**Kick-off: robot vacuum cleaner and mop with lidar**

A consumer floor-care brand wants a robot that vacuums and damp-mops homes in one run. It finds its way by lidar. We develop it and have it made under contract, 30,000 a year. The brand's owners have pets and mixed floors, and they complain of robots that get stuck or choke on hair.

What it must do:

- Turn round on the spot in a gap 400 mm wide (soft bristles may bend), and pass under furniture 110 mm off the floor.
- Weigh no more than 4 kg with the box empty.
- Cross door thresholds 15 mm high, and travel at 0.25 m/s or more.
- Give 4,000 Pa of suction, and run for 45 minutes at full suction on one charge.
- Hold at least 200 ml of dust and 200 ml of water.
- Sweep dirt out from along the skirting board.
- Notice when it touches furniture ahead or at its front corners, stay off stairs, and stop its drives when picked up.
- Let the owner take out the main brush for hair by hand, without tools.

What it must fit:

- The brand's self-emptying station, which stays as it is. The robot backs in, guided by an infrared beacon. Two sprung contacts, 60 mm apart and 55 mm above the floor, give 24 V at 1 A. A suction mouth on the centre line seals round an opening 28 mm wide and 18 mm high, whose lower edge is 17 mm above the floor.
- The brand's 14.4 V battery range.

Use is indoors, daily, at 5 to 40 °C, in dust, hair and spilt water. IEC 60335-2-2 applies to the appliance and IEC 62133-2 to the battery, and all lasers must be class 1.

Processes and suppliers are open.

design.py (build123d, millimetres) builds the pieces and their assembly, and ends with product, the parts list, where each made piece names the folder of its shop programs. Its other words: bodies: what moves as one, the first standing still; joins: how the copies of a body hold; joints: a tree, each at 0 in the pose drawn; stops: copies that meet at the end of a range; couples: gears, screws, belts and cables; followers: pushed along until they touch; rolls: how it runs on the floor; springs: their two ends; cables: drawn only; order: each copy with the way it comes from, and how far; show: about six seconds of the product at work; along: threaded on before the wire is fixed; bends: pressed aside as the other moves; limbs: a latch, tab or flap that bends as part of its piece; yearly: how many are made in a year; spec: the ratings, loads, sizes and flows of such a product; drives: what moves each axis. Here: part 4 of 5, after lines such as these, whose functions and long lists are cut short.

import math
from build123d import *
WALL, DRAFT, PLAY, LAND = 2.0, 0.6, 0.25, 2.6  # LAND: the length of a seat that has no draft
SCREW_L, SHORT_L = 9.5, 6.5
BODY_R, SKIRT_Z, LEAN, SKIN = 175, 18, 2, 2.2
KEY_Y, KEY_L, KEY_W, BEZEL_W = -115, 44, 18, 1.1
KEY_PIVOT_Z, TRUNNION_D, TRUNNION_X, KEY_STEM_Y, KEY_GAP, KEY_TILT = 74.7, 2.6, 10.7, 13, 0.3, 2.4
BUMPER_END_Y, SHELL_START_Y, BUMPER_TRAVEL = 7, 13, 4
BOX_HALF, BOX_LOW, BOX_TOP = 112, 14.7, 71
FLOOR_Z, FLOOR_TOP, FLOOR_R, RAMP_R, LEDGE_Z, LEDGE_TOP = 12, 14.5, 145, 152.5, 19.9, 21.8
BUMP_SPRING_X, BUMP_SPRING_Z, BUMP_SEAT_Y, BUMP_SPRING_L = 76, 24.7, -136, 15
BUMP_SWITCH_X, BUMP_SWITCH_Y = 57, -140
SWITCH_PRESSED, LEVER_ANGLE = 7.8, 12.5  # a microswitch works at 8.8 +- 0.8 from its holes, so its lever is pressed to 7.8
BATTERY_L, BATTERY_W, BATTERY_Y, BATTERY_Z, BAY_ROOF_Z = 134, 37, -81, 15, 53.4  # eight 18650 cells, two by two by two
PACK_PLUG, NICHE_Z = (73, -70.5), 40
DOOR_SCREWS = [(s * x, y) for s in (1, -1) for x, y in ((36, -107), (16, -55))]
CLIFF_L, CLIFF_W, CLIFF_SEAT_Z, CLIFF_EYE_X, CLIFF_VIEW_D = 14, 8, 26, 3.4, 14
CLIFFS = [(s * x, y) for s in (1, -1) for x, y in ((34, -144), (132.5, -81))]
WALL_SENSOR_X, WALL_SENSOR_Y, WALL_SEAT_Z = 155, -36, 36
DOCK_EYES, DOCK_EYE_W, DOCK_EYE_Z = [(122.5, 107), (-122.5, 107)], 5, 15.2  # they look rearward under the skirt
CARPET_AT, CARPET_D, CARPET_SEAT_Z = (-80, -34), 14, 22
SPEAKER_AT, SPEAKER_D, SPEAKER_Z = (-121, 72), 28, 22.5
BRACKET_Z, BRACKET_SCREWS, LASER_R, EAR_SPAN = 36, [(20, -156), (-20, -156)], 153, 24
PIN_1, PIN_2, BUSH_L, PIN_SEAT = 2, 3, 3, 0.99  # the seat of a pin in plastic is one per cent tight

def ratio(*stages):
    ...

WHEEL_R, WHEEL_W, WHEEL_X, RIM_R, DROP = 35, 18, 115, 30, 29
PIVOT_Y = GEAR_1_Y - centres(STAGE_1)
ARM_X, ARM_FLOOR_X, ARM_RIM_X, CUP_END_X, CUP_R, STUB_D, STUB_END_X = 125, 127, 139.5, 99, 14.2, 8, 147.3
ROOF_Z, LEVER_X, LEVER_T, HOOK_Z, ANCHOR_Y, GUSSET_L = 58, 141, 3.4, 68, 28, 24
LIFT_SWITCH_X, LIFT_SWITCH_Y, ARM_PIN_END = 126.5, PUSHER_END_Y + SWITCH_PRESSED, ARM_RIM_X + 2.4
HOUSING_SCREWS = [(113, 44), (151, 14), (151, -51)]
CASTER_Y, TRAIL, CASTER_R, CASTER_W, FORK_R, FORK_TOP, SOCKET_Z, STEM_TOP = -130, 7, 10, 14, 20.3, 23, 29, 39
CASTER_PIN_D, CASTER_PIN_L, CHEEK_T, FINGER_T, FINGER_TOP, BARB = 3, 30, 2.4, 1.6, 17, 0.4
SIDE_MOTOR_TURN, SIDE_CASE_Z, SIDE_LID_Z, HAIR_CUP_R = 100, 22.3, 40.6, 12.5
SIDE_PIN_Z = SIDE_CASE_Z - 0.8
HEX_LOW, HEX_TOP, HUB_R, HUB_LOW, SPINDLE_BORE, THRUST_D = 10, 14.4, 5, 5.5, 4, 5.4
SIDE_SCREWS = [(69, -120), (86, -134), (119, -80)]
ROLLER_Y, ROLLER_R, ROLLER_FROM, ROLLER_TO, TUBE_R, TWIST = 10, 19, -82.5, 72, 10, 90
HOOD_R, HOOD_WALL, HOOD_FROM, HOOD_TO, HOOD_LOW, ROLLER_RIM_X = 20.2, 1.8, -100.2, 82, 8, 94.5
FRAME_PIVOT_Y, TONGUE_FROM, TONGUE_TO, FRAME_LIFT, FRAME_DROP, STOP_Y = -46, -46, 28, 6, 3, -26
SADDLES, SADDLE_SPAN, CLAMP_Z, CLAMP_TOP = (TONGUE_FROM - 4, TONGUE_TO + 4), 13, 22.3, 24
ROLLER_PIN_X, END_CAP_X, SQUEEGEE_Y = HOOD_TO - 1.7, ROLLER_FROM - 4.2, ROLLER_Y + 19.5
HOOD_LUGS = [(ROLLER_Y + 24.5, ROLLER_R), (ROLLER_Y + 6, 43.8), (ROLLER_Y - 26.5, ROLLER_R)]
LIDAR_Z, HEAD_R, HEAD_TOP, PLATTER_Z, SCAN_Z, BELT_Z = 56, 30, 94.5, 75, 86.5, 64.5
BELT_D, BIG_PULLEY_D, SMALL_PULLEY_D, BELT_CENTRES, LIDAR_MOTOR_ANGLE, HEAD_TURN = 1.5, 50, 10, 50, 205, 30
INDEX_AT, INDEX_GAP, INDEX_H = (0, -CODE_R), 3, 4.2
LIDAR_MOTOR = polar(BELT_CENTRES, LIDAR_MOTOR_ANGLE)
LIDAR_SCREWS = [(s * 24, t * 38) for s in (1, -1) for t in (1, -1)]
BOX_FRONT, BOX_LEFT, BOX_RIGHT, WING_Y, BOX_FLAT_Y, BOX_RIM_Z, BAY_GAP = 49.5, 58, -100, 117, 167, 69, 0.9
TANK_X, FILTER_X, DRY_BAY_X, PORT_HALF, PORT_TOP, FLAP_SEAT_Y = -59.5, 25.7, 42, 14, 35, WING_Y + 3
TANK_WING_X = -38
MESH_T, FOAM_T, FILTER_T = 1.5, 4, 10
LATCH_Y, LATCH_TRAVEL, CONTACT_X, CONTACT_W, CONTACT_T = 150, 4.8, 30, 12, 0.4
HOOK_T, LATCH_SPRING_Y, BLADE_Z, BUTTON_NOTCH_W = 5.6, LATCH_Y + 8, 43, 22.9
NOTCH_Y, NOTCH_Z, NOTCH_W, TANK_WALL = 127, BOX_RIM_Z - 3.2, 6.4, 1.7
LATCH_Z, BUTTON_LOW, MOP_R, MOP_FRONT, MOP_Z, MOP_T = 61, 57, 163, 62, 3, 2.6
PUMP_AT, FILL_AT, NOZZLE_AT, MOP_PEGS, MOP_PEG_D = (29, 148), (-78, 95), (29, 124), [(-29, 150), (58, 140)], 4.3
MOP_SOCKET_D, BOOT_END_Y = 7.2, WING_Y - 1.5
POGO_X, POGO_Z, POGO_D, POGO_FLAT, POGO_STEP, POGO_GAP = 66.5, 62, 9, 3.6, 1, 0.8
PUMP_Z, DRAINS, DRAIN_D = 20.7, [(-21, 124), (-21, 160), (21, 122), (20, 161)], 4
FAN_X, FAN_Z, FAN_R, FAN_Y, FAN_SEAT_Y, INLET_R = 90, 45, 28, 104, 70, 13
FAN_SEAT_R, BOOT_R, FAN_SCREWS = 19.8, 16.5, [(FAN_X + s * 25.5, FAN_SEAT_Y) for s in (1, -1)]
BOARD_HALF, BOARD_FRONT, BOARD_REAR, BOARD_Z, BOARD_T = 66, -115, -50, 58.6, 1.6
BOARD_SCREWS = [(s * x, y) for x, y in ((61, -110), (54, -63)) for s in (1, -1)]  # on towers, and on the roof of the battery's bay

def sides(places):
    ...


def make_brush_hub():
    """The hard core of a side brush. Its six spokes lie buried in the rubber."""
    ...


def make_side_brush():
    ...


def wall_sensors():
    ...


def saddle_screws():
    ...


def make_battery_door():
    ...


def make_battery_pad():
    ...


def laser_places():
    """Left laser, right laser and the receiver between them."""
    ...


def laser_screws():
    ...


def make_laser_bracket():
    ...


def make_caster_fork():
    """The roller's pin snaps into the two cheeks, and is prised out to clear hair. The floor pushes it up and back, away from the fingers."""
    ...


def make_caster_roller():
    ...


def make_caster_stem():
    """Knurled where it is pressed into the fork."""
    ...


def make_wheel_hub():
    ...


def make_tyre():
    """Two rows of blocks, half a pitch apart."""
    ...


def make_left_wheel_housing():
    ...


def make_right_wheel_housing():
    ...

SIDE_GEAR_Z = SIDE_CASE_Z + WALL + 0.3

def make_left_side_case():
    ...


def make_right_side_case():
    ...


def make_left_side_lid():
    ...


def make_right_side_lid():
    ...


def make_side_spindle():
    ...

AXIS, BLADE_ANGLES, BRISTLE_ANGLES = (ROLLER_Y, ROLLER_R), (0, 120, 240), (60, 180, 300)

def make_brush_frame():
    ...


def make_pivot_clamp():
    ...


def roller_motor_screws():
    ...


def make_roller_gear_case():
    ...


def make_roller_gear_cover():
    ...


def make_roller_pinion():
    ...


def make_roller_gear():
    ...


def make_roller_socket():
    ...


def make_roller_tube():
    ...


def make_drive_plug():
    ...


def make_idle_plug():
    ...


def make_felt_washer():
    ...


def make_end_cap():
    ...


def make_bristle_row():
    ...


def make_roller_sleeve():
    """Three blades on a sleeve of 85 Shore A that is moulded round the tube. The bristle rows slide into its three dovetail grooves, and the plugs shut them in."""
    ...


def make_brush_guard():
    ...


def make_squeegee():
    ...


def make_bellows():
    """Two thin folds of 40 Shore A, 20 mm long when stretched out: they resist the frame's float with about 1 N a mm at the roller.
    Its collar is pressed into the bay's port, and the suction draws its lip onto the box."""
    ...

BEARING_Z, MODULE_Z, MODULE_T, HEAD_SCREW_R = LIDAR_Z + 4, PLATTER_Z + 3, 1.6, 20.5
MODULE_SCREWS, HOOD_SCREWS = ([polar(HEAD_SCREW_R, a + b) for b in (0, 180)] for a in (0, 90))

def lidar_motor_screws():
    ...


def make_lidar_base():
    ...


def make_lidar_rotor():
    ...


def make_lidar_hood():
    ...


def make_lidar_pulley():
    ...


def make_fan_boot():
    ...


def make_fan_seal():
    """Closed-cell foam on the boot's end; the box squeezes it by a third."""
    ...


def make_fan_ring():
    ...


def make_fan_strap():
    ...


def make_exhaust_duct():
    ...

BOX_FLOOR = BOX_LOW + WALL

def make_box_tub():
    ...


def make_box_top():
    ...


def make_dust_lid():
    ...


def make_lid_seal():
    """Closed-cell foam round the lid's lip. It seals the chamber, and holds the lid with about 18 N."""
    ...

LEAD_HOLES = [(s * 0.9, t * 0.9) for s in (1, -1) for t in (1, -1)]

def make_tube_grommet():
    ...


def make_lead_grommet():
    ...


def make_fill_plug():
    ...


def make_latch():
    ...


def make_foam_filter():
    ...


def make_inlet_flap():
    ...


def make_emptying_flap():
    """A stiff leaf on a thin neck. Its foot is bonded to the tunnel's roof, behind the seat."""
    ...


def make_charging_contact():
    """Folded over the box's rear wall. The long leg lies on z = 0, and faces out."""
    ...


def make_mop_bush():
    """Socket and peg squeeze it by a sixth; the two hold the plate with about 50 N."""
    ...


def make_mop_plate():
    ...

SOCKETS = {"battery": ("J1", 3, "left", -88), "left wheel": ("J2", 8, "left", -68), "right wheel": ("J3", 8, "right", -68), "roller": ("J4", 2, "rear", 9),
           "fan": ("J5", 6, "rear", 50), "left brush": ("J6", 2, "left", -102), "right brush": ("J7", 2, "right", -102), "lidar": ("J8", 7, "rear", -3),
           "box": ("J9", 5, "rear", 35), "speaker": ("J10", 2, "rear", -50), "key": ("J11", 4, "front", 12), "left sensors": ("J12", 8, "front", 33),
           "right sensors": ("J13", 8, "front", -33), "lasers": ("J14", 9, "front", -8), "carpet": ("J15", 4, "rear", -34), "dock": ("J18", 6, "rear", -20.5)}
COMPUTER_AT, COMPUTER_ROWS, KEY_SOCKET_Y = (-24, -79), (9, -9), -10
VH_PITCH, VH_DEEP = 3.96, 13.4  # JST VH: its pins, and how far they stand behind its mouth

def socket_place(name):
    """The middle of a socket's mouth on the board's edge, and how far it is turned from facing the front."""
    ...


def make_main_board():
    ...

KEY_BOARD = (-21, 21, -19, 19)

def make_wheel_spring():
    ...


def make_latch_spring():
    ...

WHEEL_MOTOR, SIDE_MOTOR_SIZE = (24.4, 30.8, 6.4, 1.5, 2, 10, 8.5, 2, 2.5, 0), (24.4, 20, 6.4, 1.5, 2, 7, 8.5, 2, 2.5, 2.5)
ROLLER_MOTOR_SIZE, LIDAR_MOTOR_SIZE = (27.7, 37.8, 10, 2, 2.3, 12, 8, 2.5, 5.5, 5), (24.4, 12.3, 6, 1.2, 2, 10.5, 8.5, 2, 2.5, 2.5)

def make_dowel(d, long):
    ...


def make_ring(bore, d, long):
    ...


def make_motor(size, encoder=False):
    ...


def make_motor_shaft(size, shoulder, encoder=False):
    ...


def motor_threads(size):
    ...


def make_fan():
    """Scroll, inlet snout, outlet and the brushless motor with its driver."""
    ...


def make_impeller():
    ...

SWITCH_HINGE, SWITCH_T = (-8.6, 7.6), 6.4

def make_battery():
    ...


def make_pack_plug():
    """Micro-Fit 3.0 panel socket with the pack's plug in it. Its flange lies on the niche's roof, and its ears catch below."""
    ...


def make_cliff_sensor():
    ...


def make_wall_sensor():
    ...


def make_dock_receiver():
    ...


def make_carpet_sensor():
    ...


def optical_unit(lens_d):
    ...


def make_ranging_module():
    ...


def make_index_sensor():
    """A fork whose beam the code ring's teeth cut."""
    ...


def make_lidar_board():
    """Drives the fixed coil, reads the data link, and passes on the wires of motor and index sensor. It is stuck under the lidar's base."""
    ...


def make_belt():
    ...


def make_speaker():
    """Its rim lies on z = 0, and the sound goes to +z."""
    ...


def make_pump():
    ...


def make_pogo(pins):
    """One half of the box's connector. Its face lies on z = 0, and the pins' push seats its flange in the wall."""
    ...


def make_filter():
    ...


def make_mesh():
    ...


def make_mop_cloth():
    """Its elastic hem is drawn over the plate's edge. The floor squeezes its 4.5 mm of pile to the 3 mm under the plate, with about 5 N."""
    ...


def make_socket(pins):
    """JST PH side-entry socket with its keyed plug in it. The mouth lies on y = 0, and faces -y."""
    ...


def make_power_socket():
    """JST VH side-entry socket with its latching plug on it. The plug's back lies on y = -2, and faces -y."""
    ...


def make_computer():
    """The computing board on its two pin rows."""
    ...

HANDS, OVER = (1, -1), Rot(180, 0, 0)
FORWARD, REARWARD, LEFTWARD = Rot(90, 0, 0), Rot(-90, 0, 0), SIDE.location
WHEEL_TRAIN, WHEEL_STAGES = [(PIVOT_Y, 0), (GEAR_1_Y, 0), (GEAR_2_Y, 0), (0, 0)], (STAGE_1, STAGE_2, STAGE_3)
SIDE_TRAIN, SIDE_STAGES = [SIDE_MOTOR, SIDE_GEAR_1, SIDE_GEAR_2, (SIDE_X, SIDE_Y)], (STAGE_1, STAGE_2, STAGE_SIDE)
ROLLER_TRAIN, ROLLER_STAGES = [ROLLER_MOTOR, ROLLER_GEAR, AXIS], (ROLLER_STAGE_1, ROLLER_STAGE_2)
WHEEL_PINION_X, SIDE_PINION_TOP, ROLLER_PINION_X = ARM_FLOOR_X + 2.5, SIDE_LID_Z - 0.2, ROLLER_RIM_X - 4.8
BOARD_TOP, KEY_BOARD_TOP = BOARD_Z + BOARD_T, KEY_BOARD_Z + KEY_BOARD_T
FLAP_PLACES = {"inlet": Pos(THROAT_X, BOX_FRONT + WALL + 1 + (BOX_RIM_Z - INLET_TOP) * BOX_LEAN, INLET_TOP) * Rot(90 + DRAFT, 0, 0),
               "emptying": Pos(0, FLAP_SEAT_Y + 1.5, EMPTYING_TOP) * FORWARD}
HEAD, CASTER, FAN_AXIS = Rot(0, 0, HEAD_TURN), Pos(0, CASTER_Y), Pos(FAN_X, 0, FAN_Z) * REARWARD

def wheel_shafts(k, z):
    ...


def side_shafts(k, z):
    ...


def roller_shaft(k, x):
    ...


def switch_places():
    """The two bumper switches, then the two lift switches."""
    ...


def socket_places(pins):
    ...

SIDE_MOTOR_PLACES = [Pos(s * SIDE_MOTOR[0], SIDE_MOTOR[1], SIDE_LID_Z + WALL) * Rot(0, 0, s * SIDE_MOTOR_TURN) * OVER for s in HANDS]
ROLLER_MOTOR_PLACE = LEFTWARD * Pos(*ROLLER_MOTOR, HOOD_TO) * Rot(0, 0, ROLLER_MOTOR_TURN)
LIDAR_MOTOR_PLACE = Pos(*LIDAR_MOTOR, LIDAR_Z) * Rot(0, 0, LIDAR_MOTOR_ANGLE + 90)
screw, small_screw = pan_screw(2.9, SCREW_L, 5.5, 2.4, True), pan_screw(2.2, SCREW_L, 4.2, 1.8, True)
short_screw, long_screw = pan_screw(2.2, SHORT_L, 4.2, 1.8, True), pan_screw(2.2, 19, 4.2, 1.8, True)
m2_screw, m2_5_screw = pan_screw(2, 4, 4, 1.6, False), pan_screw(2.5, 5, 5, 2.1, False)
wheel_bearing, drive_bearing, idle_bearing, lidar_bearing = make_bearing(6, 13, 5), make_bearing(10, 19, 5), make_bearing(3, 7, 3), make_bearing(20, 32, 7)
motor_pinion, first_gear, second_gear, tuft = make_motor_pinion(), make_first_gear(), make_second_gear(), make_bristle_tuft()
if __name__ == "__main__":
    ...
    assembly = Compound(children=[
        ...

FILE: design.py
        *[place * make_wheel_hub() for place in wheel_shafts(3, WHEEL_X)],  # Wheel hub
        *[place * make_tyre() for place in wheel_shafts(3, WHEEL_X)],  # Tyre
        make_left_wheel_housing(),  # Left wheel housing-1
        make_right_wheel_housing(),  # Right wheel housing-1
        *[Pos(*at, WHEEL_R + WALL) * screw for at in sides(HOUSING_SCREWS)],  # Housing screw
        *[Pos(s * LEVER_X, PIVOT_Y + 3, HOOK_Z) * REARWARD * make_wheel_spring() for s in HANDS],  # Wheel spring
        CASTER * make_caster_fork(),  # Caster fork-1
        CASTER * make_caster_stem(),  # Caster stem-1
        CASTER * LEFTWARD * Pos(TRAIL, CASTER_R) * make_caster_roller(),  # Caster roller-1
        CASTER * LEFTWARD * Pos(TRAIL, CASTER_R, -CASTER_PIN_L / 2) * make_dowel(CASTER_PIN_D, CASTER_PIN_L),  # Caster pin-1
        make_left_side_case(),  # Left side case-1
        make_right_side_case(),  # Right side case-1
        make_left_side_lid(),  # Left side lid-1
        make_right_side_lid(),  # Right side lid-1
        *[Pos(*at, SIDE_LID_Z + WALL) * screw for at in sides(SIDE_SCREWS)],  # Side lid screw
        *[place * make_motor(SIDE_MOTOR_SIZE) for place in SIDE_MOTOR_PLACES],  # Side motor
        *[place * OVER * make_motor_shaft(SIDE_MOTOR_SIZE, SIDE_LID_Z + WALL - SIDE_PINION_TOP) for place in side_shafts(0, SIDE_LID_Z + WALL)],  # Side motor shaft
        *[place * Pos(s * SIDE_MOTOR_SIZE[6], 0, WALL) * m2_screw for place in SIDE_MOTOR_PLACES for s in HANDS],  # Side motor screw
        *[place * make_dowel(PIN_1, 20) for place in side_shafts(1, SIDE_PIN_Z)],  # First side pin
        *[place * make_dowel(PIN_2, 20) for place in side_shafts(2, SIDE_PIN_Z)],  # Second side pin
        *[place * make_ring(8, 12, 8) for place in side_shafts(3, SIDE_CASE_Z + WALL - 8)],  # Spindle bush
        *[place * make_side_spindle() for place in side_shafts(3, 0)],  # Side spindle
        *[place * make_brush_hub() for place in side_shafts(3, 0)],  # Brush hub
        *[place * make_side_brush() for place in side_shafts(3, 0)],  # Side brush
        *[place * Rot(0, 0, a) * tuft for place in side_shafts(3, 0) for a in (0, 120, 240)],  # Bristle tuft
        *[place * OVER * small_screw for place in side_shafts(3, HEX_LOW - WALL)],  # Brush screw
        make_brush_frame(),  # Brush frame-1
        *[Pos(x, 0) * make_pivot_clamp() for x in SADDLES],  # Pivot clamp
        *[Pos(*at, CLAMP_TOP) * small_screw for at in saddle_screws()],  # Clamp screw
        LEFTWARD * make_roller_gear_case(),  # Roller gear case-1
        LEFTWARD * make_roller_gear_cover(),  # Roller gear cover-1
        *[LEFTWARD * Pos(*at, ROLLER_RIM_X + WALL) * long_screw for at in HOOD_LUGS],  # Gear case screw
        ROLLER_MOTOR_PLACE * make_motor(ROLLER_MOTOR_SIZE),  # Roller motor-1
        roller_shaft(0, HOOD_TO) * make_motor_shaft(ROLLER_MOTOR_SIZE, ROLLER_PINION_X - HOOD_TO),  # Roller motor shaft-1
        *[LEFTWARD * Pos(*at, HOOD_TO + WALL) * m2_5_screw for at in roller_motor_screws()],  # Roller motor screw
        roller_shaft(0, ROLLER_PINION_X) * make_roller_pinion(),  # Roller pinion-1
        roller_shaft(1, ROLLER_RIM_X - 0.4) * OVER * make_roller_gear(),  # Roller gear-1
        roller_shaft(1, ROLLER_PIN_X) * make_dowel(PIN_2, 16),  # Roller gear pin-1
        roller_shaft(2, 0) * make_roller_socket(),  # Roller socket-1
        roller_shaft(2, HOOD_TO + WALL - 5) * drive_bearing[0],  # Drive bearing inner-1
        roller_shaft(2, HOOD_TO + WALL - 5) * drive_bearing[1],  # Drive bearing outer-1
        roller_shaft(2, 0) * make_roller_tube(),  # Roller tube-1
        roller_shaft(2, 0) * make_roller_sleeve(),  # Roller sleeve-1
        *[roller_shaft(2, 0) * Rot(0, 0, a) * make_bristle_row() for a in BRISTLE_ANGLES],  # Bristle row
        roller_shaft(2, ROLLER_TO) * make_drive_plug(),  # Drive plug-1
        roller_shaft(2, ROLLER_FROM) * OVER * make_idle_plug(),  # Idle plug-1
        roller_shaft(2, ROLLER_FROM - 8) * make_dowel(3, 14),  # Idle pin-1
        roller_shaft(2, ROLLER_FROM - 4) * make_felt_washer(),  # Felt washer-1
        roller_shaft(2, END_CAP_X - 3) * idle_bearing[0],  # Idle bearing inner-1
        roller_shaft(2, END_CAP_X - 3) * idle_bearing[1],  # Idle bearing outer-1
        LEFTWARD * make_end_cap(),  # End cap-1
        make_brush_guard(),  # Brush guard-1
        Pos(0, SQUEEGEE_Y) * FORWARD * make_squeegee(),  # Squeegee-1
        make_bellows(),  # Bellows-1
        make_lidar_base(),  # Lidar base-1
        *[Pos(*at, LIDAR_Z) * OVER * screw for at in LIDAR_SCREWS],  # Lidar screw
        LIDAR_MOTOR_PLACE * make_motor(LIDAR_MOTOR_SIZE),  # Lidar motor-1
        Pos(*LIDAR_MOTOR, LIDAR_Z) * make_motor_shaft(LIDAR_MOTOR_SIZE, BELT_Z - WALL - LIDAR_Z),  # Lidar motor shaft-1
        *[Pos(*at, LIDAR_Z + WALL) * m2_screw for at in lidar_motor_screws()],  # Lidar motor screw
        Pos(*LIDAR_MOTOR) * make_lidar_pulley(),  # Lidar pulley-1
        Pos(0, 0, BELT_Z) * Rot(0, 0, LIDAR_MOTOR_ANGLE) * make_belt(),  # Lidar belt-1
        Pos(0, 0, BEARING_Z) * lidar_bearing[0],  # Lidar bearing inner-1
        Pos(0, 0, BEARING_Z) * lidar_bearing[1],  # Lidar bearing outer-1
        *[Pos(0, 0, z) * make_ring(14, 22, 2.5) for z in (BEARING_Z + 7, PLATTER_Z - WALL - 2.5)],  # Power coil
        Pos(*INDEX_AT, LIDAR_Z + WALL) * make_index_sensor(),  # Index sensor-1
        Pos(0, 0, LIDAR_Z) * make_lidar_board(),  # Lidar board-1
        HEAD * make_lidar_rotor(),  # Lidar rotor-1
        HEAD * Pos(0, 0, MODULE_Z) * make_ranging_module(),  # Ranging module-1
        *[HEAD * Pos(*at, MODULE_Z + MODULE_T) * short_screw for at in MODULE_SCREWS],  # Module screw
        HEAD * make_lidar_hood(),  # Lidar hood-1
        *[HEAD * Pos(*at, MODULE_Z + MODULE_T) * short_screw for at in HOOD_SCREWS],  # Hood screw
        make_fan(),  # Fan-1
        FAN_AXIS * make_impeller(),  # Impeller-1
        FAN_AXIS * make_fan_boot(),  # Fan boot-1
        FAN_AXIS * Pos(0, 0, BOOT_END_Y) * make_fan_seal(),  # Fan seal-1
        FAN_AXIS * make_fan_ring(),  # Fan ring-1
        make_fan_strap(),  # Fan strap-1
        *[Pos(*at, FAN_Z + WALL) * screw for at in FAN_SCREWS],  # Strap screw
        make_exhaust_duct(),  # Exhaust duct-1
        make_box_tub(),  # Box tub-1
        make_box_top(),  # Box top-1
        make_dust_lid(),  # Dust lid-1
        Pos(0, 0, BOX_RIM_Z - 2.8) * make_lid_seal(),  # Lid seal-1
        Pos(TANK_WING_X, NOTCH_Y, NOTCH_Z) * LEFTWARD * make_tube_grommet(),  # Tube grommet-1
        Pos(DRY_BAY_X, NOTCH_Y, NOTCH_Z) * LEFTWARD * make_lead_grommet(),  # Lead grommet-1
        Pos(*FILL_AT) * make_fill_plug(),  # Fill plug-1
        make_latch(),  # Latch-1
        Pos(0, LATCH_SPRING_Y, PORT_TOP + WALL) * make_latch_spring(),  # Latch spring-1
        Pos(FILTER_X, 0) * LEFTWARD * make_mesh(),  # Mesh filter-1
        Pos(FILTER_X + MESH_T, 0) * LEFTWARD * make_foam_filter(),  # Foam filter-1
        Pos(FILTER_X + MESH_T + FOAM_T, 0) * LEFTWARD * make_filter(),  # Pleated filter-1
        FLAP_PLACES["inlet"] * make_inlet_flap(),  # Inlet flap-1
        FLAP_PLACES["emptying"] * make_emptying_flap(),  # Emptying flap-1
        *[Pos(s * CONTACT_X, BOX_FLAT_Y + CONTACT_T, BOX_RIM_Z) * FORWARD * make_charging_contact() for s in HANDS],  # Charging contact
        Pos(*PUMP_AT, PUMP_Z) * make_pump(),  # Water pump-1
        Pos(POGO_X, WING_Y, POGO_Z) * FORWARD * make_pogo(0),  # Box connector-1
        Pos(POGO_X, WING_Y - POGO_GAP, POGO_Z) * Rot(0, 0, 180) * FORWARD * make_pogo(POGO_GAP),  # Bay connector-1
        *[Pos(*at, BOX_LOW) * make_mop_bush() for at in MOP_PEGS],  # Mop bush
        make_mop_plate(),  # Mop plate-1
        make_mop_cloth(),  # Mop cloth-1
        make_battery(),  # Battery-1
        Pos(*PACK_PLUG, NICHE_Z + WALL) * make_pack_plug(),  # Battery plug-1
        Pos(0, BATTERY_Y, BATTERY_Z + BATTERY_W) * make_battery_pad(),  # Battery pad-1
        make_battery_door(),  # Battery door-1
        *[Pos(*at, BATTERY_Z - WALL) * OVER * screw for at in DOOR_SCREWS],  # Door screw
        make_laser_bracket(),  # Laser bracket-1
        *[Pos(*at, BRACKET_Z + WALL) * screw for at in BRACKET_SCREWS],  # Bracket screw
        *[place * optical_unit(7) for place in laser_places()[:2]],  # Line laser
        laser_places()[2] * optical_unit(10),  # Laser receiver-1
        *[Pos(*at, BRACKET_Z + 2 * WALL) * short_screw for at in laser_screws()],  # Laser screw
        *[Pos(*at, CLIFF_SEAT_Z) * make_cliff_sensor() for at in CLIFFS],  # Cliff sensor
        *[Pos(*at, WALL_SEAT_Z) * Rot(0, 0, a) * make_wall_sensor() for at, a in zip(wall_sensors(), (0, 180))],  # Wall sensor
        *[Pos(*at) * make_dock_receiver() for at in DOCK_EYES],  # Dock receiver
        Pos(*CARPET_AT, CARPET_SEAT_Z) * make_carpet_sensor(),  # Carpet sensor-1
        Pos(*SPEAKER_AT, SPEAKER_Z) * OVER * make_speaker(),  # Speaker-1
        Pos(0, 0, BOARD_Z) * make_main_board(),  # Main board-1
        *[Pos(*at, BOARD_TOP) * short_screw for at in BOARD_SCREWS],  # Board screw
        socket_places(3)[0] * make_power_socket(),  # Power socket-1
        *[place * make_socket(2) for place in socket_places(2)],  # Two-way socket
        *[place * make_socket(4) for place in socket_places(4)],  # Four-way socket
        socket_places(5)[0] * make_socket(5),  # Five-way socket-1
        *[place * make_socket(6) for place in socket_places(6)],  # Six-way socket
        socket_places(7)[0] * make_socket(7),  # Seven-way socket-1
        *[place * make_socket(8) for place in socket_places(8)],  # Eight-way socket
        socket_places(9)[0] * make_socket(9),  # Nine-way socket-1
        Pos(*COMPUTER_AT, BOARD_TOP) * make_computer(),  # Computing board-1
    ])


# ======== Cables
def lead(d, colour, *corners, on="chassis", end_on=None, cores=1, bend=5):
    """A cable round its corners in bends of so many diameters. Its last run may be held by another body."""
    points, through = [Vector(*corner) for corner in corners], []
    runs = [b - a for a, b in zip(points, points[1:])]
    turns = [0] + [math.tan(math.radians(a.get_angle(b)) / 2) for a, b in zip(runs, runs[1:])] + [0]
    room = [run.length / (turns[k] + turns[k + 1]) for k, run in enumerate(runs)]
    cuts = [0] + [turns[k] * min(bend * d, room[k - 1], room[k]) for k in range(1, len(runs))] + [0]
    for k, run in enumerate(runs):
        way, straight = run.normalized(), run.length - cuts[k] - cuts[k + 1]
        for along in (cuts[k], cuts[k] + straight)[:1 + (straight > 0.3)]:
            through.append([on, [round(v, 2) for v in points[k] + way * along], [round(v, 3) for v in way]])
    through[-1][0] = end_on or on
    return {"d": d, "finish": f"{colour} rubber", "through": through, "cores": cores}


def plug(name, across=0.0, out=6.0, up=0.0):
    """The back of a plug on the main board, and the first corner straight out from it."""
    at, turn = socket_place(name)
    return [tuple((Pos(*at, PLUG_Z + up) * Rot(0, 0, turn) * Pos(across, -y)).position) for y in (2, 2 + out)]


def motor_tabs(place, size):
    return [tuple((place * Pos(s * 0.33 * size[0], 0, -size[1] - size[9])).position) for s in HANDS]


def above(point, z):
    return [(*point[:2], z), point]


PLUG_Z, LOFT_Z, DOCK_LEAD_Z, LIDAR_LEAD_Z, CORES = BOARD_TOP + 2.4, 69.8, 68, LIDAR_Z - 2.5, ("red", "black")
CABLES = [
    lead(3.6, "black", *plug("fan", 0, 50), (FAN_X, 28, PLUG_Z), (FAN_X, 46, FAN_Z + 10), (FAN_X, FAN_SEAT_Y - 10, FAN_Z + 10), cores=6),  # AWG 24, two cores to each pole
    lead(2.8, "grey", *plug("box", 0, 5), (44, -30, PLUG_Z), (44, 16, 65), (79, 40, 65), (79, 62, 65), (POGO_X - 1, 78, 65), (POGO_X, 104, POGO_Z + 1.5),
         (POGO_X, WING_Y - POGO_GAP - 4.5, POGO_Z + 1.5), cores=5),
    lead(1.5, "white", *plug("key", 0, 20), (36, -137, 70.9), (36, KEY_Y + KEY_SOCKET_Y, 70.9), (KEY_BOARD[1] + 2, KEY_Y + KEY_SOCKET_Y, 70.9), cores=4),  # plugged in from the front, before the bumper goes on
    lead(1.5, "grey", *plug("carpet", 0, 6), (-52, -42, 66), (CARPET_AT[0], CARPET_AT[1], 66), (*CARPET_AT, CARPET_SEAT_Z + 3), cores=4),
    # The lidar's lead has a service loop: it is plugged in, or drawn, with the shell held 150 mm up
    lead(2.4, "grey", *plug("lidar", 0, 9), (SOCKETS["lidar"][3], -39, 47), (-68, -44, 47), (-68, -44, 32), (-3, -38, 32), (-11, -12, LIDAR_LEAD_Z), (-11, 12, LIDAR_LEAD_Z), cores=6),
    lead(1.2, "red", (0, 12, LIDAR_LEAD_Z), (0, 3, LIDAR_LEAD_Z), (0, 3, BEARING_Z + 8.2), (0, 7, BEARING_Z + 8.2), cores=2),
    lead(1.5, "white", (*INDEX_AT, LIDAR_Z), (*INDEX_AT, 50), (7, 0, LIDAR_LEAD_Z), (7, 12, LIDAR_LEAD_Z), cores=3),
    lead(1, "red", (7, 0, PLATTER_Z - 3.5), (0, 0, PLATTER_Z - 3.5), (0, 0, PLATTER_Z + 3), on="lidar", cores=2),
    *(lead(d, "white", *plug("lasers", across, 8), *via, *(tuple((place * Pos(0, y, 9)).position) for y in (15, 7)), cores=cores)
      for (across, d, cores, via), place in zip(((5, 1.5, 3, [(48, -131, 47)]), (-5, 1.5, 3, [(-48, -131, 47)]), (0, 1.8, 5, [])), laser_places())),
    lead(4, "clear", (TANK_X - 5, NOTCH_Y, BOX_FLOOR + 1), (TANK_X - 5, NOTCH_Y, NOTCH_Z), (-18, NOTCH_Y, NOTCH_Z), (6, 122, PUMP_Z + 33), (PUMP_AT[0], 122, PUMP_Z + 33),
         (PUMP_AT[0], PUMP_AT[1] - 12, PUMP_Z + 33), on="box"),  # water from the tank, in silicone tube 2.5 x 4 on 3 mm barbs
    lead(4, "clear", (PUMP_AT[0], PUMP_AT[1] - 12, PUMP_Z + 26), (*NOZZLE_AT, PUMP_Z + 26), (*NOZZLE_AT, BOX_FLOOR + 6), on="box"),  # and to the mop
]
# The pack's plus and minus are single AWG 16 wires, with the thermistor's wire between them. Below the plug they are long enough to draw the pack out first.
for way, d, colour, lane in ((-1, 2.2, "red", (-65.2, 16.15)), (0, 1, "white", (-62.5, 18.2)), (1, 2.2, "black", (-62.95, 16.2))):
    pin = (PACK_PLUG[0], PACK_PLUG[1] + 3 * way)
    CABLES += [lead(d, colour, *plug("battery", VH_PITCH * way, 13 - 3 * way, 1.6), *above((*pin, NICHE_Z + WALL + 5), 56.5 - way), bend=4),
               lead(d, colour, (-16 * way - 10, -65.2, 17.7), (-16 * way + 4, *lane), (pin[0], *lane), (*pin, NICHE_Z + WALL - 15), bend=3.2)]
DOCK_LEADS = [[(DOCK_EYES[0][0], DOCK_EYES[0][1] - 3.3, LEDGE_TOP + 1.3), (DOCK_EYES[0][0], 60, LEDGE_TOP + 1.3)],  # the left one passes under the exhaust duct
              [(*DOCK_EYES[1], LEDGE_TOP + 2.6), (*DOCK_EYES[1], DOCK_LEAD_Z)]]
for k, (s, hand) in enumerate(zip(HANDS, ("left", "right"))):
    colour, sensors, (x, y) = CORES[k], f"{hand} sensors", CLIFFS[2 * k + 1]
    roller_tab, lidar_tab = motor_tabs(ROLLER_MOTOR_PLACE, ROLLER_MOTOR_SIZE)[k], motor_tabs(LIDAR_MOTOR_PLACE, LIDAR_MOTOR_SIZE)[k]
    across, up = LEAD_HOLES[2 * k]
    CABLES += [
        lead(3, "black", *plug(f"{hand} wheel", s * 2, 23), (s * 91, PIVOT_Y - 9, 50), (s * 91, PIVOT_Y - 9, WHEEL_R + 4.5), end_on=f"{hand} arm", cores=6),  # motor and encoder
        *(lead(1.2, core, *plug(f"{hand} brush", across, 7), (s * 86, tab[1], LOFT_Z), *above(tab, LOFT_Z))
          for core, across, tab in zip(CORES, (1, -1), motor_tabs(SIDE_MOTOR_PLACES[k], SIDE_MOTOR_SIZE))),
        *(lead(1, core, *plug(f"{hand} wheel", -s * across, 5), (s * 86, -74, 68), (s * 104, LIFT_SWITCH_Y + 7, 68),
               *above((s * (LIFT_SWITCH_X + tab), LIFT_SWITCH_Y + 7, ROOF_Z + 4.8), 68))
          for core, across, tab in zip(CORES, (5, 7), (-8, 8))),  # common and normally closed: a dropped wheel or a broken wire opens the loop
        *(lead(1, core, *plug(sensors, s * across, 14), (s * (BUMP_SWITCH_X - tab), -131, PLUG_Z), (s * (BUMP_SWITCH_X - tab), -123, 48),
               (s * (BUMP_SWITCH_X - tab), -123, LEDGE_TOP + 3.2), (s * (BUMP_SWITCH_X - tab), BUMP_SWITCH_Y + 9.3, LEDGE_TOP + 3.2))
          for core, across, tab in zip(CORES, (-3, -1), (-8, 0.8))),
        lead(1.5, "grey", *plug(sensors, -s * 6, 11), (CLIFFS[2 * k][0], -128, CLIFF_SEAT_Z + 2.5), (CLIFFS[2 * k][0], CLIFFS[2 * k][1] + 5, CLIFF_SEAT_Z + 2.5), cores=3),
        lead(1.5, "grey", *plug(sensors, s * 2, 16), (s * 78, -133, PLUG_Z), (s * 124, -102, PLUG_Z), (x, y - 3, 52), (x, y - 3, CLIFF_SEAT_Z + 5), cores=3),
        lead(1.8, "white", *plug(sensors, s * 6, 18), (s * 78, -135, 66), (s * 130, -98, 66), (s * 150, -62, 66), *above((*wall_sensors()[k], WALL_SEAT_Z + 22), 66), cores=5),
        lead(1.5, "white", *plug("dock", -s * 4, 5), (SOCKETS["dock"][3] + s * 15, -43, DOCK_LEAD_Z),
             *((s * u, v, DOCK_LEAD_Z) for u, v in ((60, -43), (86, -34), (86, 24), (112, 32), (DOCK_EYES[0][0], 60))), *DOCK_LEADS[k][::-1], cores=3),
        lead(1.4, colour, *plug("roller", s, 7), (9 - s, -41, roller_tab[2]), (26, *roller_tab[1:]), roller_tab, end_on="brush frame"),
        lead(1, colour, (-15, 15 + 3 * k, LIDAR_LEAD_Z), (-25 - 2 * k, 15 + 3 * k, LIDAR_LEAD_Z), *above((-25 - 2 * k, lidar_tab[1], 36), LIDAR_LEAD_Z), *above(lidar_tab, 36)),
        lead(1, colour, *plug("speaker", s, 4), (-72 - s, -22, PLUG_Z), (-72 - s, 43 + 0.6 * s, PLUG_Z), (SPEAKER_AT[0], 43 + 0.6 * s, PLUG_Z),
             *above((SPEAKER_AT[0] + 9 * s, SPEAKER_AT[1], SPEAKER_Z + 3.1), PLUG_Z)),
        lead(1, colour, (s * CONTACT_X, BOX_FLAT_Y - 2.7, BOX_RIM_Z - 9), (s * CONTACT_X, 158, BOX_RIM_Z - 9), (s * 22, 140, BOX_RIM_Z - 9), (24, NOTCH_Y + across, NOTCH_Z - up),
             (DRY_BAY_X + 8, NOTCH_Y + across, NOTCH_Z - up), (POGO_X + 2 * s, 129, POGO_Z - 1.5), (POGO_X + 2 * s, WING_Y + 4.5, POGO_Z - 1.5), on="box"),
        lead(0.8, colour, (PUMP_AT[0] + 3 * k, PUMP_AT[1], PUMP_Z + 37), (PUMP_AT[0] + 3 * k, PUMP_AT[1], NOTCH_Z + up), (PUMP_AT[0] + 3 * k, NOTCH_Y + across, NOTCH_Z + up),
             (DRY_BAY_X + 8, NOTCH_Y + across, NOTCH_Z + up), (POGO_X + 2 * s, 129, POGO_Z + 1.5), (POGO_X + 2 * s, WING_Y + 4.5, POGO_Z + 1.5), on="box"),
    ]


# ======== The product
WHITE, BLACK, GREY, NATURAL = "#ececec plastic", "#161616 plastic", "#4a4c50 plastic", "#e9e4d6 plastic"
UP, DOWN, LEFT, RIGHT, AHEAD, BEHIND = [0, 0, 1], [0, 0, -1], [1, 0, 0], [-1, 0, 0], [0, -1, 0], [0, 1, 0]
PAIR = [(1, "left", 1), (2, "right", -1)]  # copy number, name and sign of x
SOCKET_NAMES = {2: "Two-way socket", 4: "Four-way socket", 5: "Five-way socket", 6: "Six-way socket", 7: "Seven-way socket", 8: "Eight-way socket", 9: "Nine-way socket"}


def made(material, finish, *names, **more):
    return {name: {"folder": name.lower().replace(" ", "_"), "material": material, "finish": finish, **more} for name in names}


def standard(size, *names):
    return {name: {"bought": size} for name in names}


def bought(name, what, material, finish, grams, **more):
    return {name: {"bought": what, "material": material, "finish": finish, "grams": grams, **more}}


def motor(name, what, size, grams, rotor_grams):
    return bought(name, what, "steel", "zinc steel", grams, threads=motor_threads(size)) | bought(f"{name} shaft", what, "steel", "steel", rotor_grams)


def one(*names, n=1):
    return [f"{name}-{n}" for name in names]


def several(name, count, group=1):
    """The first, second, ... group of so many copies."""
    return [f"{name}-{count * (group - 1) + k + 1}" for k in range(count)]


def fix(kind, base, *copies):
    return [[copy, base, kind] for copy in copies]


def hinge(name, on, at, axis, **more):
    return {"name": name, "type": "hinge", "on": on, "moves": name, "at": list(at), "axis": list(axis), **more}


def slide(name, on, at, axis, travel, **more):
    return hinge(name, on, at, axis, range=[0, travel], **more) | {"type": "slide"}


def train(joints, gears, stages):
    """Couples of a gear train, given from the motor to the output."""
    return [{"follows": joints[k], "drive": joints[k + 1], "ratio": ratio(stage), "between": gears[k:k + 2]} for k, stage in enumerate(stages)]


def put(copies, way=None, travel=30, **more):
    return {"put": [copies] if isinstance(copies, str) else copies, **({"from": way, "travel": travel} if way else {}), **more}


def group(name, *steps):
    return {"group": name, "steps": list(steps)}


SWITCH, KEY_SWITCH = "lever microswitch 20 x 10 x 6.4, 1 A, 0.5 N, with solder lugs", "tactile switch 6 x 6 x 4.3, surface mount, 1.6 N"
BLOWER = "brushless vacuum motor 14.4 V 45 W, 4000 Pa, 30000 rpm, with its impeller, scroll, ball bearings, driver and speed output"
PIECES = {
    **made("ABS", WHITE, "Upper shell", "Collar", "Turret cap", "Key", "Bumper"),
    **made("PC", "#dadadc plastic", "Top disc"),
    **made("ABS", "chrome", "Key bezel"),
    **made("PC", "#0c0c0e plastic", "Visor", "Side window"),
    **made("PC-ABS", BLACK, "Chassis", "Wheel arm", "Left arm cover", "Right arm cover"),
    **made("ABS", BLACK, "Bottom cover", "Bumper strip", "Battery door", "Laser bracket", "Left wheel housing", "Right wheel housing",
           "Left side case", "Right side case", "Brush frame", "Roller gear case", "Roller gear cover", "Lidar base", "Lidar rotor",
           "Lidar hood", "Fan strap", "Exhaust duct", "Brush hub", "Roller tube", "Drive plug", "Idle plug", "End cap"),
    **made("PC", BLACK, "Box tub", "Box top", "Dust lid"),
    **made("ABS", GREY, "Wheel hub", "Brush guard", "Mop plate", "Latch"),
    **made("acetal (POM)", NATURAL, "Motor pinion", "Second gear", "Roller pinion", "Roller socket", "Lidar pulley", "Pivot clamp"),
    **made("acetal (POM)", BLACK, "Caster fork", "Left side lid", "Right side lid"),
    **made("PA6", NATURAL, "First gear", "Axle gear", "Side spindle", "Roller gear", "Caster roller"),
    **made("TPE", BLACK, "Tyre", "Side brush", "Roller sleeve"),
    **made("rubber EPDM", "black rubber", "Fan boot", "Fan ring", "Squeegee", "Inlet flap", "Emptying flap", "Mop bush"),
    **made("silicone", "dark grey rubber", "Fill plug", "Tube grommet", "Lead grommet", "Bellows"),
    **made("foam", "dark grey foam", "Foam filter", "Battery pad", "Lid seal", "Fan seal"),
    **made("felt", "grey felt", "Felt washer"),
    **made("cold-heading steel C10C", "zinc steel", "Axle", "Caster stem"),
    **made("brass C260", "nickel", "Charging contact"),
    **made("stainless steel 304", "steel", "Wheel spring", "Bumper spring", "Latch spring"),
    **made("FR4", "green plastic", "Main board", "Key board"),
    **standard("TAPPING 2.9x9.5", "Shell screw", "Cover screw", "Cap screw", "Housing screw", "Side lid screw", "Lidar screw", "Strap screw", "Door screw", "Bracket screw"),
    **standard("TAPPING 2.2x6.5", "Key board screw", "Module screw", "Hood screw", "Laser screw", "Board screw"),
    **standard("TAPPING 2.2x9.5", "Arm screw", "Brush screw", "Clamp screw"),
    **standard("TAPPING 2.2x19", "Gear case screw"),
    **standard("ISO7045 M2x4", "Wheel motor screw", "Side motor screw", "Lidar motor screw"),  # these and the next have a locking patch
    **standard("ISO7045 M2.5x5", "Roller motor screw"),
    **bought("Strip screw", "countersunk screw for plastics 2.2 x 6.5", "steel", "zinc steel", 0.17,
             threads=[{"male": True, "d": 2.2, "pitch": -0.99, "from": [0, 0, -0.8], "to": [0, 0, -SHORT_L]}]),
    **standard("ISO2338 2x16", "First wheel pin"),
    **standard("ISO2338 3x16", "Roller gear pin"),
    **standard("ISO2338 2x20", "First side pin"),
    **standard("ISO2338 3x20", "Second wheel pin", "Second side pin"),
    **standard("ISO2338 3x30", "Caster pin"),
    **bought("Idle pin", "pin 3 x 14, knurled at one end", "steel", "zinc steel", 0.8),
    **standard("BEARING 686", "Wheel bearing inner", "Wheel bearing outer"),
    **standard("BEARING 6800", "Drive bearing inner", "Drive bearing outer"),
    **standard("BEARING 683", "Idle bearing inner", "Idle bearing outer"),
    **standard("BEARING 6804", "Lidar bearing inner", "Lidar bearing outer"),
    **bought("Axle bush", "sintered bronze bush 4 x 8 x 3", "sintered bronze", "bronze", 0.75),
    **bought("Spindle bush", "sintered bronze bush 8 x 12 x 8", "sintered bronze", "bronze", 3.3),

    **motor("Wheel motor", "brushed DC motor 370, 12 V, 6000 rpm, 3.5 mN m, stall 16 mN m and 1 A, with magnet disc and Hall encoder", WHEEL_MOTOR, 52, 4),
    **motor("Side motor", "brushed DC motor 320, 12 V, 9000 rpm, 1.3 mN m, stall 6 mN m and 0.6 A", SIDE_MOTOR_SIZE, 30, 0.3),
    **motor("Roller motor", "small brushed DC motor 385, 12 V, 9500 rpm", ROLLER_MOTOR_SIZE, 75.2, 0.48),
    **motor("Lidar motor", "brushed DC motor 300, 3 V, 3500 rpm, with 10.5 mm shaft", LIDAR_MOTOR_SIZE, 21.6, 0.24),
    **bought("Fan", BLOWER, "PBT-GF30", BLACK, 150),
    **bought("Impeller", BLOWER, "PBT-GF30", NATURAL, 20),
    **bought("Water pump", "micro diaphragm water pump 5 V 1 W with check valves, potted motor and leads", "ABS", NATURAL, 18),
    **bought("Lidar belt", "round drive belt 1.5 mm, silicone 60 Shore A, endless, 190 long", "silicone", "black rubber", 0.4, flexible=True),  # stretched 6.5%, it pulls 0.4 N a strand
    **bought("Battery", "lithium-ion pack 14.4 V 5200 mAh, eight 18650 cells, with protection board and thermistor", "steel", "#2f6fc0 plastic", 400),
    **bought("Battery plug", "Micro-Fit+ 3.0 panel socket with plug, 3 ways, 12.5 A", "PA6", BLACK, 2),
    **bought("Microswitch", SWITCH, "PA6", BLACK, 2),
    **bought("Switch lever", SWITCH, "stainless steel 304", "steel", 0.2),
    **bought("Key switch", KEY_SWITCH, "PA6", BLACK, 0.25),
    **bought("Key switch button", KEY_SWITCH, "acetal (POM)", GREY, 0.025),
    **bought("Speaker", "voice loudspeaker 28 mm, 8 ohm, 1 W", "steel", "zinc steel", 5.5),
    **bought("Ranging module", "triangulation ranging module 5 V 100 mA, class 1, with infrared data link", "PC", BLACK, 18),
    **bought("Power coil", "wireless power coil 22 x 14 on ferrite, 5 V 1.5 W, with infrared data link", "copper", "copper", 3),
    **bought("Lidar board", "driver board for wireless power and data, 5 V 1.5 W, with terminals for motor and index sensor", "FR4", "green plastic", 5),
    **bought("Index sensor", "slotted photo interrupter 3.3 V, 3 mm gap", "PC", BLACK, 0.1),
    **bought("Line laser", "infrared line laser module 3.3 V 0.2 W, class 1", "PC", BLACK, 6),
    **bought("Laser receiver", "line laser receiver module 3.3 V 0.4 W with docking beacon receiver", "PC", BLACK, 6),
    **bought("Cliff sensor", "infrared cliff sensor module 3.3 V", "PC", BLACK, 2),
    **bought("Wall sensor", "time-of-flight wall sensor module 3.3 V", "PC", BLACK, 4),
    **bought("Dock receiver", "infrared docking beacon receiver 3.3 V, 38 kHz", "PC", BLACK, 0.5),
    **bought("Carpet sensor", "ultrasonic carpet sensor 300 kHz, 5 V", "aluminium 6061-T6", "aluminium", 4),
    **bought("Computing board", "computing module with Wi-Fi, 5 V 2 W", "FR4", "green plastic", 9),
    **bought("Box connector", "five-way pad connector 30 V 2 A, keyed, with two pads bridged", "PA6", BLACK, 0.8),
    **bought("Bay connector", "five-way spring-pin connector 30 V 2 A, keyed", "PA6", BLACK, 1),
    **bought("Power socket", "JST VH side-entry socket with plug, 3 ways, 10 A", "PA6", NATURAL, 1.6),
    **bought("Key socket", "JST PH side-entry socket with plug, 4 ways, 2 A", "PA6", NATURAL, 0.5),
    **{name: bought(name, f"JST PH side-entry socket with plug, {pins} ways, 2 A", "PA6", NATURAL, pins / 8)[name] for pins, name in SOCKET_NAMES.items()},
    **bought("Bristle tuft", "tuft of nylon filaments 0.2 x 50", "PA6", BLACK, 0.3, flexible=True),
    **bought("Bristle row", "nylon strip brush 8 high with dovetailed back, cut to 156", "PA6", BLACK, 2.5),
    **bought("Mesh filter", "framed nylon mesh 0.3", "PA6", GREY, 2),
    **bought("Pleated filter", "pleated H13 filter cartridge 64 x 52 x 10 with sealing edge", "paper", "white paper", 9),
    **bought("Mop cloth", "microfibre mop cloth with 4.5 mm pile and elastic hem", "fabric", "#8fa3b8 fabric", 25),
}
BODIES, JOINS, JOINTS, STOPS, COUPLES, FOLLOWERS, SPRINGS, DRIVES, FIRST, LAST = {"chassis": one("Chassis")}, [], [], [], [], [], [], [], [], []

# ---- Wheel modules and side brushes, left and right
for n, hand, s in PAIR:
    Hand, out, back = hand.title(), [s, 0, 0], [-s, 0, 0]
    arm, axle, cover, housing = f"Wheel arm-{n}", f"Axle-{n}", f"{Hand} arm cover-1", f"{Hand} wheel housing-1"
    shafts = [f"{hand} wheel motor", f"{hand} first gear", f"{hand} second gear", f"{hand} wheel"]
    gears, pins = one("Motor pinion", "First gear", "Second gear", "Axle gear", n=n), one("First wheel pin", "Second wheel pin", n=n)
    rings, drive = one("Wheel bearing inner", "Wheel bearing outer", n=n), one("Wheel motor", "Wheel motor shaft", n=n)
    BODIES |= {f"{hand} arm": [arm, cover, drive[0], rings[1], f"Axle bush-{n}", *pins, *several("Arm screw", 3, n), *several("Wheel motor screw", 2, n)],
               shafts[0]: [drive[1], gears[0]], shafts[1]: [gears[1]], shafts[2]: [gears[2]], shafts[3]: [axle, gears[3], rings[0], *one("Wheel hub", "Tyre", n=n)]}
    JOINS += (fix("press", arm, *pins) + fix("glue", arm, rings[1]) + fix("press", axle, rings[0], gears[3], f"Wheel hub-{n}") + fix("press", drive[1], gears[0])
              + fix("press", cover, f"Axle bush-{n}") + fix("overmould", f"Wheel hub-{n}", f"Tyre-{n}") + fix("glue", housing, f"Microswitch-{n + 2}"))
    JOINTS += [hinge(f"{hand} arm", "chassis", (s * WHEEL_X, PIVOT_Y, WHEEL_R), RIGHT, range=[0, DROP], lifted=True),
               *(hinge(name, f"{hand} arm", (s * ARM_RIM_X, y, WHEEL_R), LEFT) for name, (y, _) in zip(shafts, WHEEL_TRAIN))]
    STOPS += [{"joint": f"{hand} arm", "at": at, "between": [cover if at else arm, housing]} for at in (0, DROP)]
    COUPLES += train(shafts, gears, WHEEL_STAGES)
    DRIVES.append({"joint": shafts[3], "by": drive, "rated": 0.15, "peak": 0.6, "speed": 480})
    SPRINGS.append({"copy": f"Wheel spring-{n}", "from": [f"{hand} arm", [s * LEVER_X, PIVOT_Y + 3, HOOK_Z]], "to": ["chassis", [s * LEVER_X, ANCHOR_Y, HOOK_Z]]})
    FIRST += [group(f"{hand} wheel", put(f"Wheel hub-{n}"), put(f"Tyre-{n}", in_place="poured")),  # injected round the hub
              group(f"{hand} arm cover", put(cover), put(f"Axle bush-{n}", back)),
              group(f"{hand} arm", put(arm), put(rings, out), put(drive, back, 45), put(several("Wheel motor screw", 2, n), out), put(gears[0], out), put(pins, out),
                    put(axle, out, 45), put(f"@{hand} wheel", back), put(gears[3], out), put(gears[1], out), put(gears[2], out), put(f"@{hand} arm cover", out),
                    put(several("Arm screw", 3, n), out)),
              put(f"@{hand} arm", UP, 90), put(housing, UP, 60), put(several("Housing screw", 3, n), UP, 50),
              put(one("Microswitch", "Switch lever", n=n + 2), UP), put(f"Wheel spring-{n}", UP)]

    case, lid, spindle, brush = f"{Hand} side case-1", f"{Hand} side lid-1", f"Side spindle-{n}", f"Side brush-{n}"
    shafts = [f"{hand} brush motor", f"{hand} brush first gear", f"{hand} brush second gear", f"{hand} brush"]
    gears, pins = one("Motor pinion", "First gear", "Second gear", n=n + 2) + [spindle], one("First side pin", "Second side pin", n=n)
    inserts, drive = [f"Brush hub-{n}", *several("Bristle tuft", 3, n)], one("Side motor", "Side motor shaft", n=n)
    BODIES |= {shafts[0]: [drive[1], gears[0]], shafts[1]: [gears[1]], shafts[2]: [gears[2]], shafts[3]: [spindle, brush, f"Brush screw-{n}", *inserts]}
    JOINS += fix("press", case, f"Spindle bush-{n}", *pins) + fix("press", drive[1], gears[0]) + [[brush, insert, "overmould"] for insert in inserts]
    JOINTS += [hinge(name, "chassis", (s * x, y, SIDE_GEAR_Z), [0, 0, -s]) for name, (x, y) in zip(shafts, SIDE_TRAIN)]
    COUPLES += train(shafts, gears, SIDE_STAGES)
    DRIVES.append({"joint": shafts[3], "by": drive, "rated": 0.04, "peak": 0.18, "speed": 900})
    FIRST += [group(f"{hand} side lid", put(lid), put(drive, UP), put(several("Side motor screw", 2, n), DOWN), put(gears[0], DOWN)),
              group(f"{hand} side drive", put(case), put([f"Spindle bush-{n}", *pins], UP), put(spindle, UP, 40), put(gears[2], UP), put(gears[1], UP), put(f"@{hand} side lid", UP)),
              put(f"@{hand} side drive", UP, 70), put(several("Side lid screw", 3, n), UP, 50)]
    LAST += [group(f"{hand} brush", put(inserts), put(brush, in_place="poured")), put(f"@{hand} brush", DOWN), put(f"Brush screw-{n}", DOWN)]  # injected round hub and tufts

    SPRINGS.append({"copy": f"Bumper spring-{n}", "from": ["chassis", [s * BUMP_SPRING_X, BUMP_SEAT_Y, BUMP_SPRING_Z]],
                    "to": ["bumper", [s * BUMP_SPRING_X, BUMP_SEAT_Y - BUMP_SPRING_L, BUMP_SPRING_Z]]})
    for k, name, pusher in ((n, f"{hand} bumper switch", "Bumper-1"), (n + 2, f"{hand} lift switch", cover)):
        pivot = Plane(switch_places()[k - 1] * Pos(*SWITCH_HINGE, SWITCH_T / 2))
        BODIES[name] = [f"Switch lever-{k}"]
        JOINTS.append(hinge(name, "chassis", pivot.origin, -pivot.z_dir, range=[0, LEVER_ANGLE]))
        FOLLOWERS.append({"joint": name, "between": [f"Switch lever-{k}", pusher], "toward": -1})
    name = ("power key", "home key")[n - 1]
    BODIES[name] = [f"Key switch button-{n}"]
    JOINTS.append(slide(name, "chassis", (0, KEY_Y + s * KEY_STEM_Y, KEY_BOARD_TOP + 4.3), DOWN, 0.25))
    FOLLOWERS.append({"joint": name, "between": [f"Key switch button-{n}", "Key-1"], "toward": -1})

# ---- Bumper, key, caster, roller unit, lidar, fan and box
ROWS, SOCKET_COPIES = several("Bristle row", 3), one("Power socket") + [c for pins, name in SOCKET_NAMES.items() for c in several(name, len(socket_places(pins)))]
SENSORS, BOX_PARTS = several("Cliff sensor", 4) + several("Wall sensor", 2) + several("Dock receiver", 2) + one("Carpet sensor"), one("Water pump", "Box connector")
ROLLER_SHAFTS, ROLLER_GEARS = ["roller motor", "roller gear", "roller"], one("Roller pinion", "Roller gear", "Roller socket")
BODIES |= {
    "bumper": one("Bumper", "Visor", "Bumper strip") + several("Side window", 2) + several("Strip screw", 8),
    "key": one("Key"),
    "caster": one("Caster fork", "Caster stem", "Caster pin"),
    "caster roller": one("Caster roller"),
    "brush frame": one("Brush frame", "Roller gear case", "Roller gear cover", "Roller motor", "Roller gear pin", "Drive bearing outer", "Idle bearing outer", "End cap",
                       "Brush guard", "Squeegee") + ["Axle bush-3"] + several("Gear case screw", 3) + several("Roller motor screw", 2),
    "roller motor": one("Roller motor shaft", "Roller pinion"),
    "roller gear": one("Roller gear"),
    "roller": one("Roller socket", "Drive bearing inner", "Roller tube", "Roller sleeve", "Drive plug", "Idle plug", "Idle pin", "Felt washer", "Idle bearing inner") + ROWS,
    "lidar": one("Lidar rotor", "Lidar bearing outer", "Ranging module", "Lidar hood") + ["Power coil-2"] + several("Module screw", 2) + several("Hood screw", 2),
    "lidar motor": one("Lidar motor shaft", "Lidar pulley"),
    "fan": one("Impeller"),
    "box": one("Box tub", "Box top", "Dust lid", "Fill plug", "Latch spring", "Mesh filter", "Foam filter", "Pleated filter", "Inlet flap", "Emptying flap", "Mop plate",
               "Mop cloth", "Lid seal", "Tube grommet", "Lead grommet") + BOX_PARTS + several("Charging contact", 2) + several("Mop bush", 2),
    "latch": one("Latch"),
}
JOINS += [
    *fix("glue", "Upper shell-1", "Top disc-1", "Key bezel-1"), *fix("glue", "Top disc-1", "Collar-1"),  # tape that peels off to reach the screws
    *fix("glue", "Bumper-1", "Visor-1", *several("Side window", 2)),
    *fix("solder", "Key board-1", "Key socket-1", *several("Key switch", 2)), *fix("solder", "Main board-1", *SOCKET_COPIES),
    *fix("solder", "Main board-1", "Computing board-1"),  # its two pin sockets are soldered, and it plugs into them
    *fix("press", "Chassis-1", "Bellows-1"),  # its lip behind the wall takes the pull
    *fix("glue", "Chassis-1", "Speaker-1", "Bay connector-1", *SENSORS, *several("Microswitch", 2)),  # hot melt; pockets and pegs take the load
    *fix("snap", "Chassis-1", "Battery plug-1"), *fix("glue", "Battery-1", "Battery pad-1"),
    *fix("press", "Caster fork-1", "Caster stem-1"), *fix("snap", "Caster fork-1", "Caster pin-1"),
    *fix("press", "Roller gear case-1", "Roller gear pin-1"), *fix("glue", "Roller gear case-1", "Drive bearing outer-1"), *fix("press", "Roller motor shaft-1", "Roller pinion-1"),
    *fix("press", "Roller socket-1", "Drive bearing inner-1"), *fix("press", "Roller gear cover-1", "Axle bush-3"), *fix("glue", "Roller tube-1", "Drive plug-1", "Idle plug-1"),
    *fix("overmould", "Roller tube-1", "Roller sleeve-1"),
    *fix("press", "Idle pin-1", "Idle plug-1", "Idle bearing inner-1"), *fix("glue", "Idle plug-1", "Felt washer-1"), *fix("glue", "End cap-1", "Idle bearing outer-1"),
    *fix("snap", "Brush frame-1", "Brush guard-1"), *fix("glue", "Brush guard-1", "Squeegee-1"),  # the four ramped barbs let go at about 40 N
    *fix("glue", "Lidar base-1", "Lidar bearing inner-1", "Power coil-1", "Index sensor-1", "Lidar board-1"), *fix("press", "Lidar motor shaft-1", "Lidar pulley-1"),
    *fix("glue", "Lidar rotor-1", "Lidar bearing outer-1", "Power coil-2"),
    *fix("press", "Fan-1", "Fan boot-1", "Fan ring-1", "Exhaust duct-1"), *fix("glue", "Fan boot-1", "Fan seal-1"),
    *fix("weld", "Box tub-1", "Box top-1"), *fix("glue", "Dust lid-1", "Lid seal-1"),
    *fix("rests", "Box tub-1", "Dust lid-1"),  # its seal also grips the chamber's walls
    *fix("glue", "Box tub-1", "Water pump-1", "Box connector-1", "Inlet flap-1", "Emptying flap-1", *several("Mop bush", 2)), *fix("press", "Mop plate-1", *several("Mop bush", 2)),
    *fix("press", "Box top-1", "Fill plug-1"),
]
JOINTS += [
    slide("bumper", "chassis", (0, -BODY_R, LEDGE_Z), BEHIND, BUMPER_TRAVEL),  # a knock off centre also swings it about the far peg
    hinge("key", "chassis", (0, KEY_Y, KEY_PIVOT_Z), LEFT, range=[-KEY_TILT, KEY_TILT], holds_by="hand"),  # the two switches push it back
    hinge("caster", "chassis", (0, CASTER_Y, SOCKET_Z), UP),
    hinge("caster roller", "caster", (0, CASTER_Y + TRAIL, CASTER_R), LEFT),
    # The frame floats: the floor carries its weight on blades, bristles and squeegee, which bend, and it can sink 3 mm further or rise by 6
    hinge("brush frame", "chassis", (0, FRAME_PIVOT_Y, ROLLER_R), LEFT, range=[-FRAME_DROP, FRAME_LIFT], lifted=True),
    *(hinge(name, "brush frame", (HOOD_TO, *at), LEFT) for name, at in zip(ROLLER_SHAFTS, ROLLER_TRAIN)),  # the roller sweeps back onto the squeegee, and up into the throat
    hinge("lidar", "chassis", (0, 0, BEARING_Z), UP),
    hinge("lidar motor", "chassis", (*LIDAR_MOTOR, LIDAR_Z), UP),
    hinge("fan", "chassis", (FAN_X, FAN_SEAT_Y, FAN_Z), BEHIND),
    slide("box", "chassis", (0, WING_Y, BOX_LOW), BEHIND, 130, comes_out=True, after={"latch": LATCH_TRAVEL}),
    slide("latch", "box", (0, LATCH_Y, LATCH_Z), DOWN, LATCH_TRAVEL),
]
STOPS += [{"joint": "bumper", "at": at, "between": ["Bumper strip-1", "Chassis-1"]} for at in (0, BUMPER_TRAVEL)] + [
    {"joint": "brush frame", "at": -FRAME_DROP, "between": ["Brush frame-1", "Chassis-1"]}, {"joint": "brush frame", "at": FRAME_LIFT, "between": ["Brush frame-1", "Pivot clamp-1"]},
    {"joint": "box", "at": 0, "between": ["Box tub-1", "Chassis-1"]}, {"joint": "latch", "at": 0, "between": ["Latch-1", "Box top-1"]}, {"joint": "latch", "at": LATCH_TRAVEL, "between": ["Latch-1", "Box tub-1"]}]
COUPLES += train(ROLLER_SHAFTS, ROLLER_GEARS, ROLLER_STAGES) + [{"follows": "lidar motor", "drive": "lidar", "between": one("Lidar pulley", "Lidar rotor"), "belt": "Lidar belt-1"}]
SPRINGS.append({"copy": "Latch spring-1", "from": ["box", [0, LATCH_SPRING_Y, PORT_TOP + WALL]], "to": ["latch", [0, LATCH_SPRING_Y, LATCH_Z]]})
DRIVES += [{"joint": "roller", "by": one("Roller motor", "Roller motor shaft"), "rated": 0.045, "peak": 0.11, "speed": 7500},  # the peak is that of the 2 A trip
           {"joint": "lidar", "by": one("Lidar motor", "Lidar motor shaft"), "rated": 0.0015, "peak": 0.006, "speed": 1800},
           {"joint": "fan", "by": one("Fan", "Impeller"), "rated": 0.01, "peak": 0.014, "speed": 180000}]
ORDER = [
    put("Chassis-1"),
    put("Caster fork-1", DOWN, 40), put("Caster stem-1", UP), group("caster roller", put("Caster roller-1"), put("Caster pin-1", LEFT, 35)), put("@caster roller", DOWN),
    put(SENSORS + ["Speaker-1"], UP, 70), *(put(one("Microswitch", "Switch lever", n=n), UP, 60) for n in (1, 2)), put("Bay connector-1", BEHIND, 10), put("Battery plug-1", UP),
    *FIRST,
    group("end cap", put("End cap-1"), put(one("Idle bearing inner", "Idle bearing outer"), LEFT)),
    group("roller", put("Roller tube-1"), put("Roller sleeve-1", in_place="poured"),  # injected round the tube
          *(put(row, LEFT, 160, lead=(ROLLER_TO - ROLLER_FROM) * 360 / TWIST, at=[0, *AXIS]) for row in ROWS), put("Drive plug-1", LEFT), put("Idle plug-1", RIGHT), put("Idle pin-1", RIGHT),
          put("Felt washer-1", RIGHT), put("@end cap", RIGHT)),
    group("roller drive", put("Roller gear case-1"), put(one("Drive bearing inner", "Drive bearing outer"), LEFT), put(one("Roller motor", "Roller motor shaft"), RIGHT),
          put(several("Roller motor screw", 2), LEFT), put(one("Roller socket", "Roller gear pin", "Roller pinion"), LEFT), put("Roller gear-1", LEFT)),
    group("roller gear cover", put("Roller gear cover-1"), put("Axle bush-3", RIGHT)),
    group("brush unit", put("Brush frame-1"), put("@roller", DOWN, 45), put("@roller drive", LEFT, 50), put("@roller gear cover", LEFT), put(several("Gear case screw", 3), LEFT)),
    put("@brush unit", UP, 80), put(several("Pivot clamp", 2), UP, 60), put(several("Clamp screw", 4), UP, 60), put("Bellows-1", BEHIND),
    group("fan", put(one("Fan", "Impeller")), put("Fan ring-1", AHEAD), put("Fan boot-1", BEHIND), put("Fan seal-1", BEHIND), put("Exhaust duct-1", LEFT)),
    put("@fan", UP, 70), put("Fan strap-1", UP, 40), put(several("Strap screw", 2), UP, 40),
    put("Laser bracket-1", UP, 50), put(several("Bracket screw", 2), UP, 50), put(several("Line laser", 2) + one("Laser receiver"), UP, 50), put(several("Laser screw", 6), UP, 50),
    group("main board", put("Main board-1"), put(SOCKET_COPIES + one("Computing board"), UP)), put("@main board", UP), put(several("Board screw", 4), UP),
    group("lid", put("Dust lid-1"), put("Lid seal-1", DOWN)),
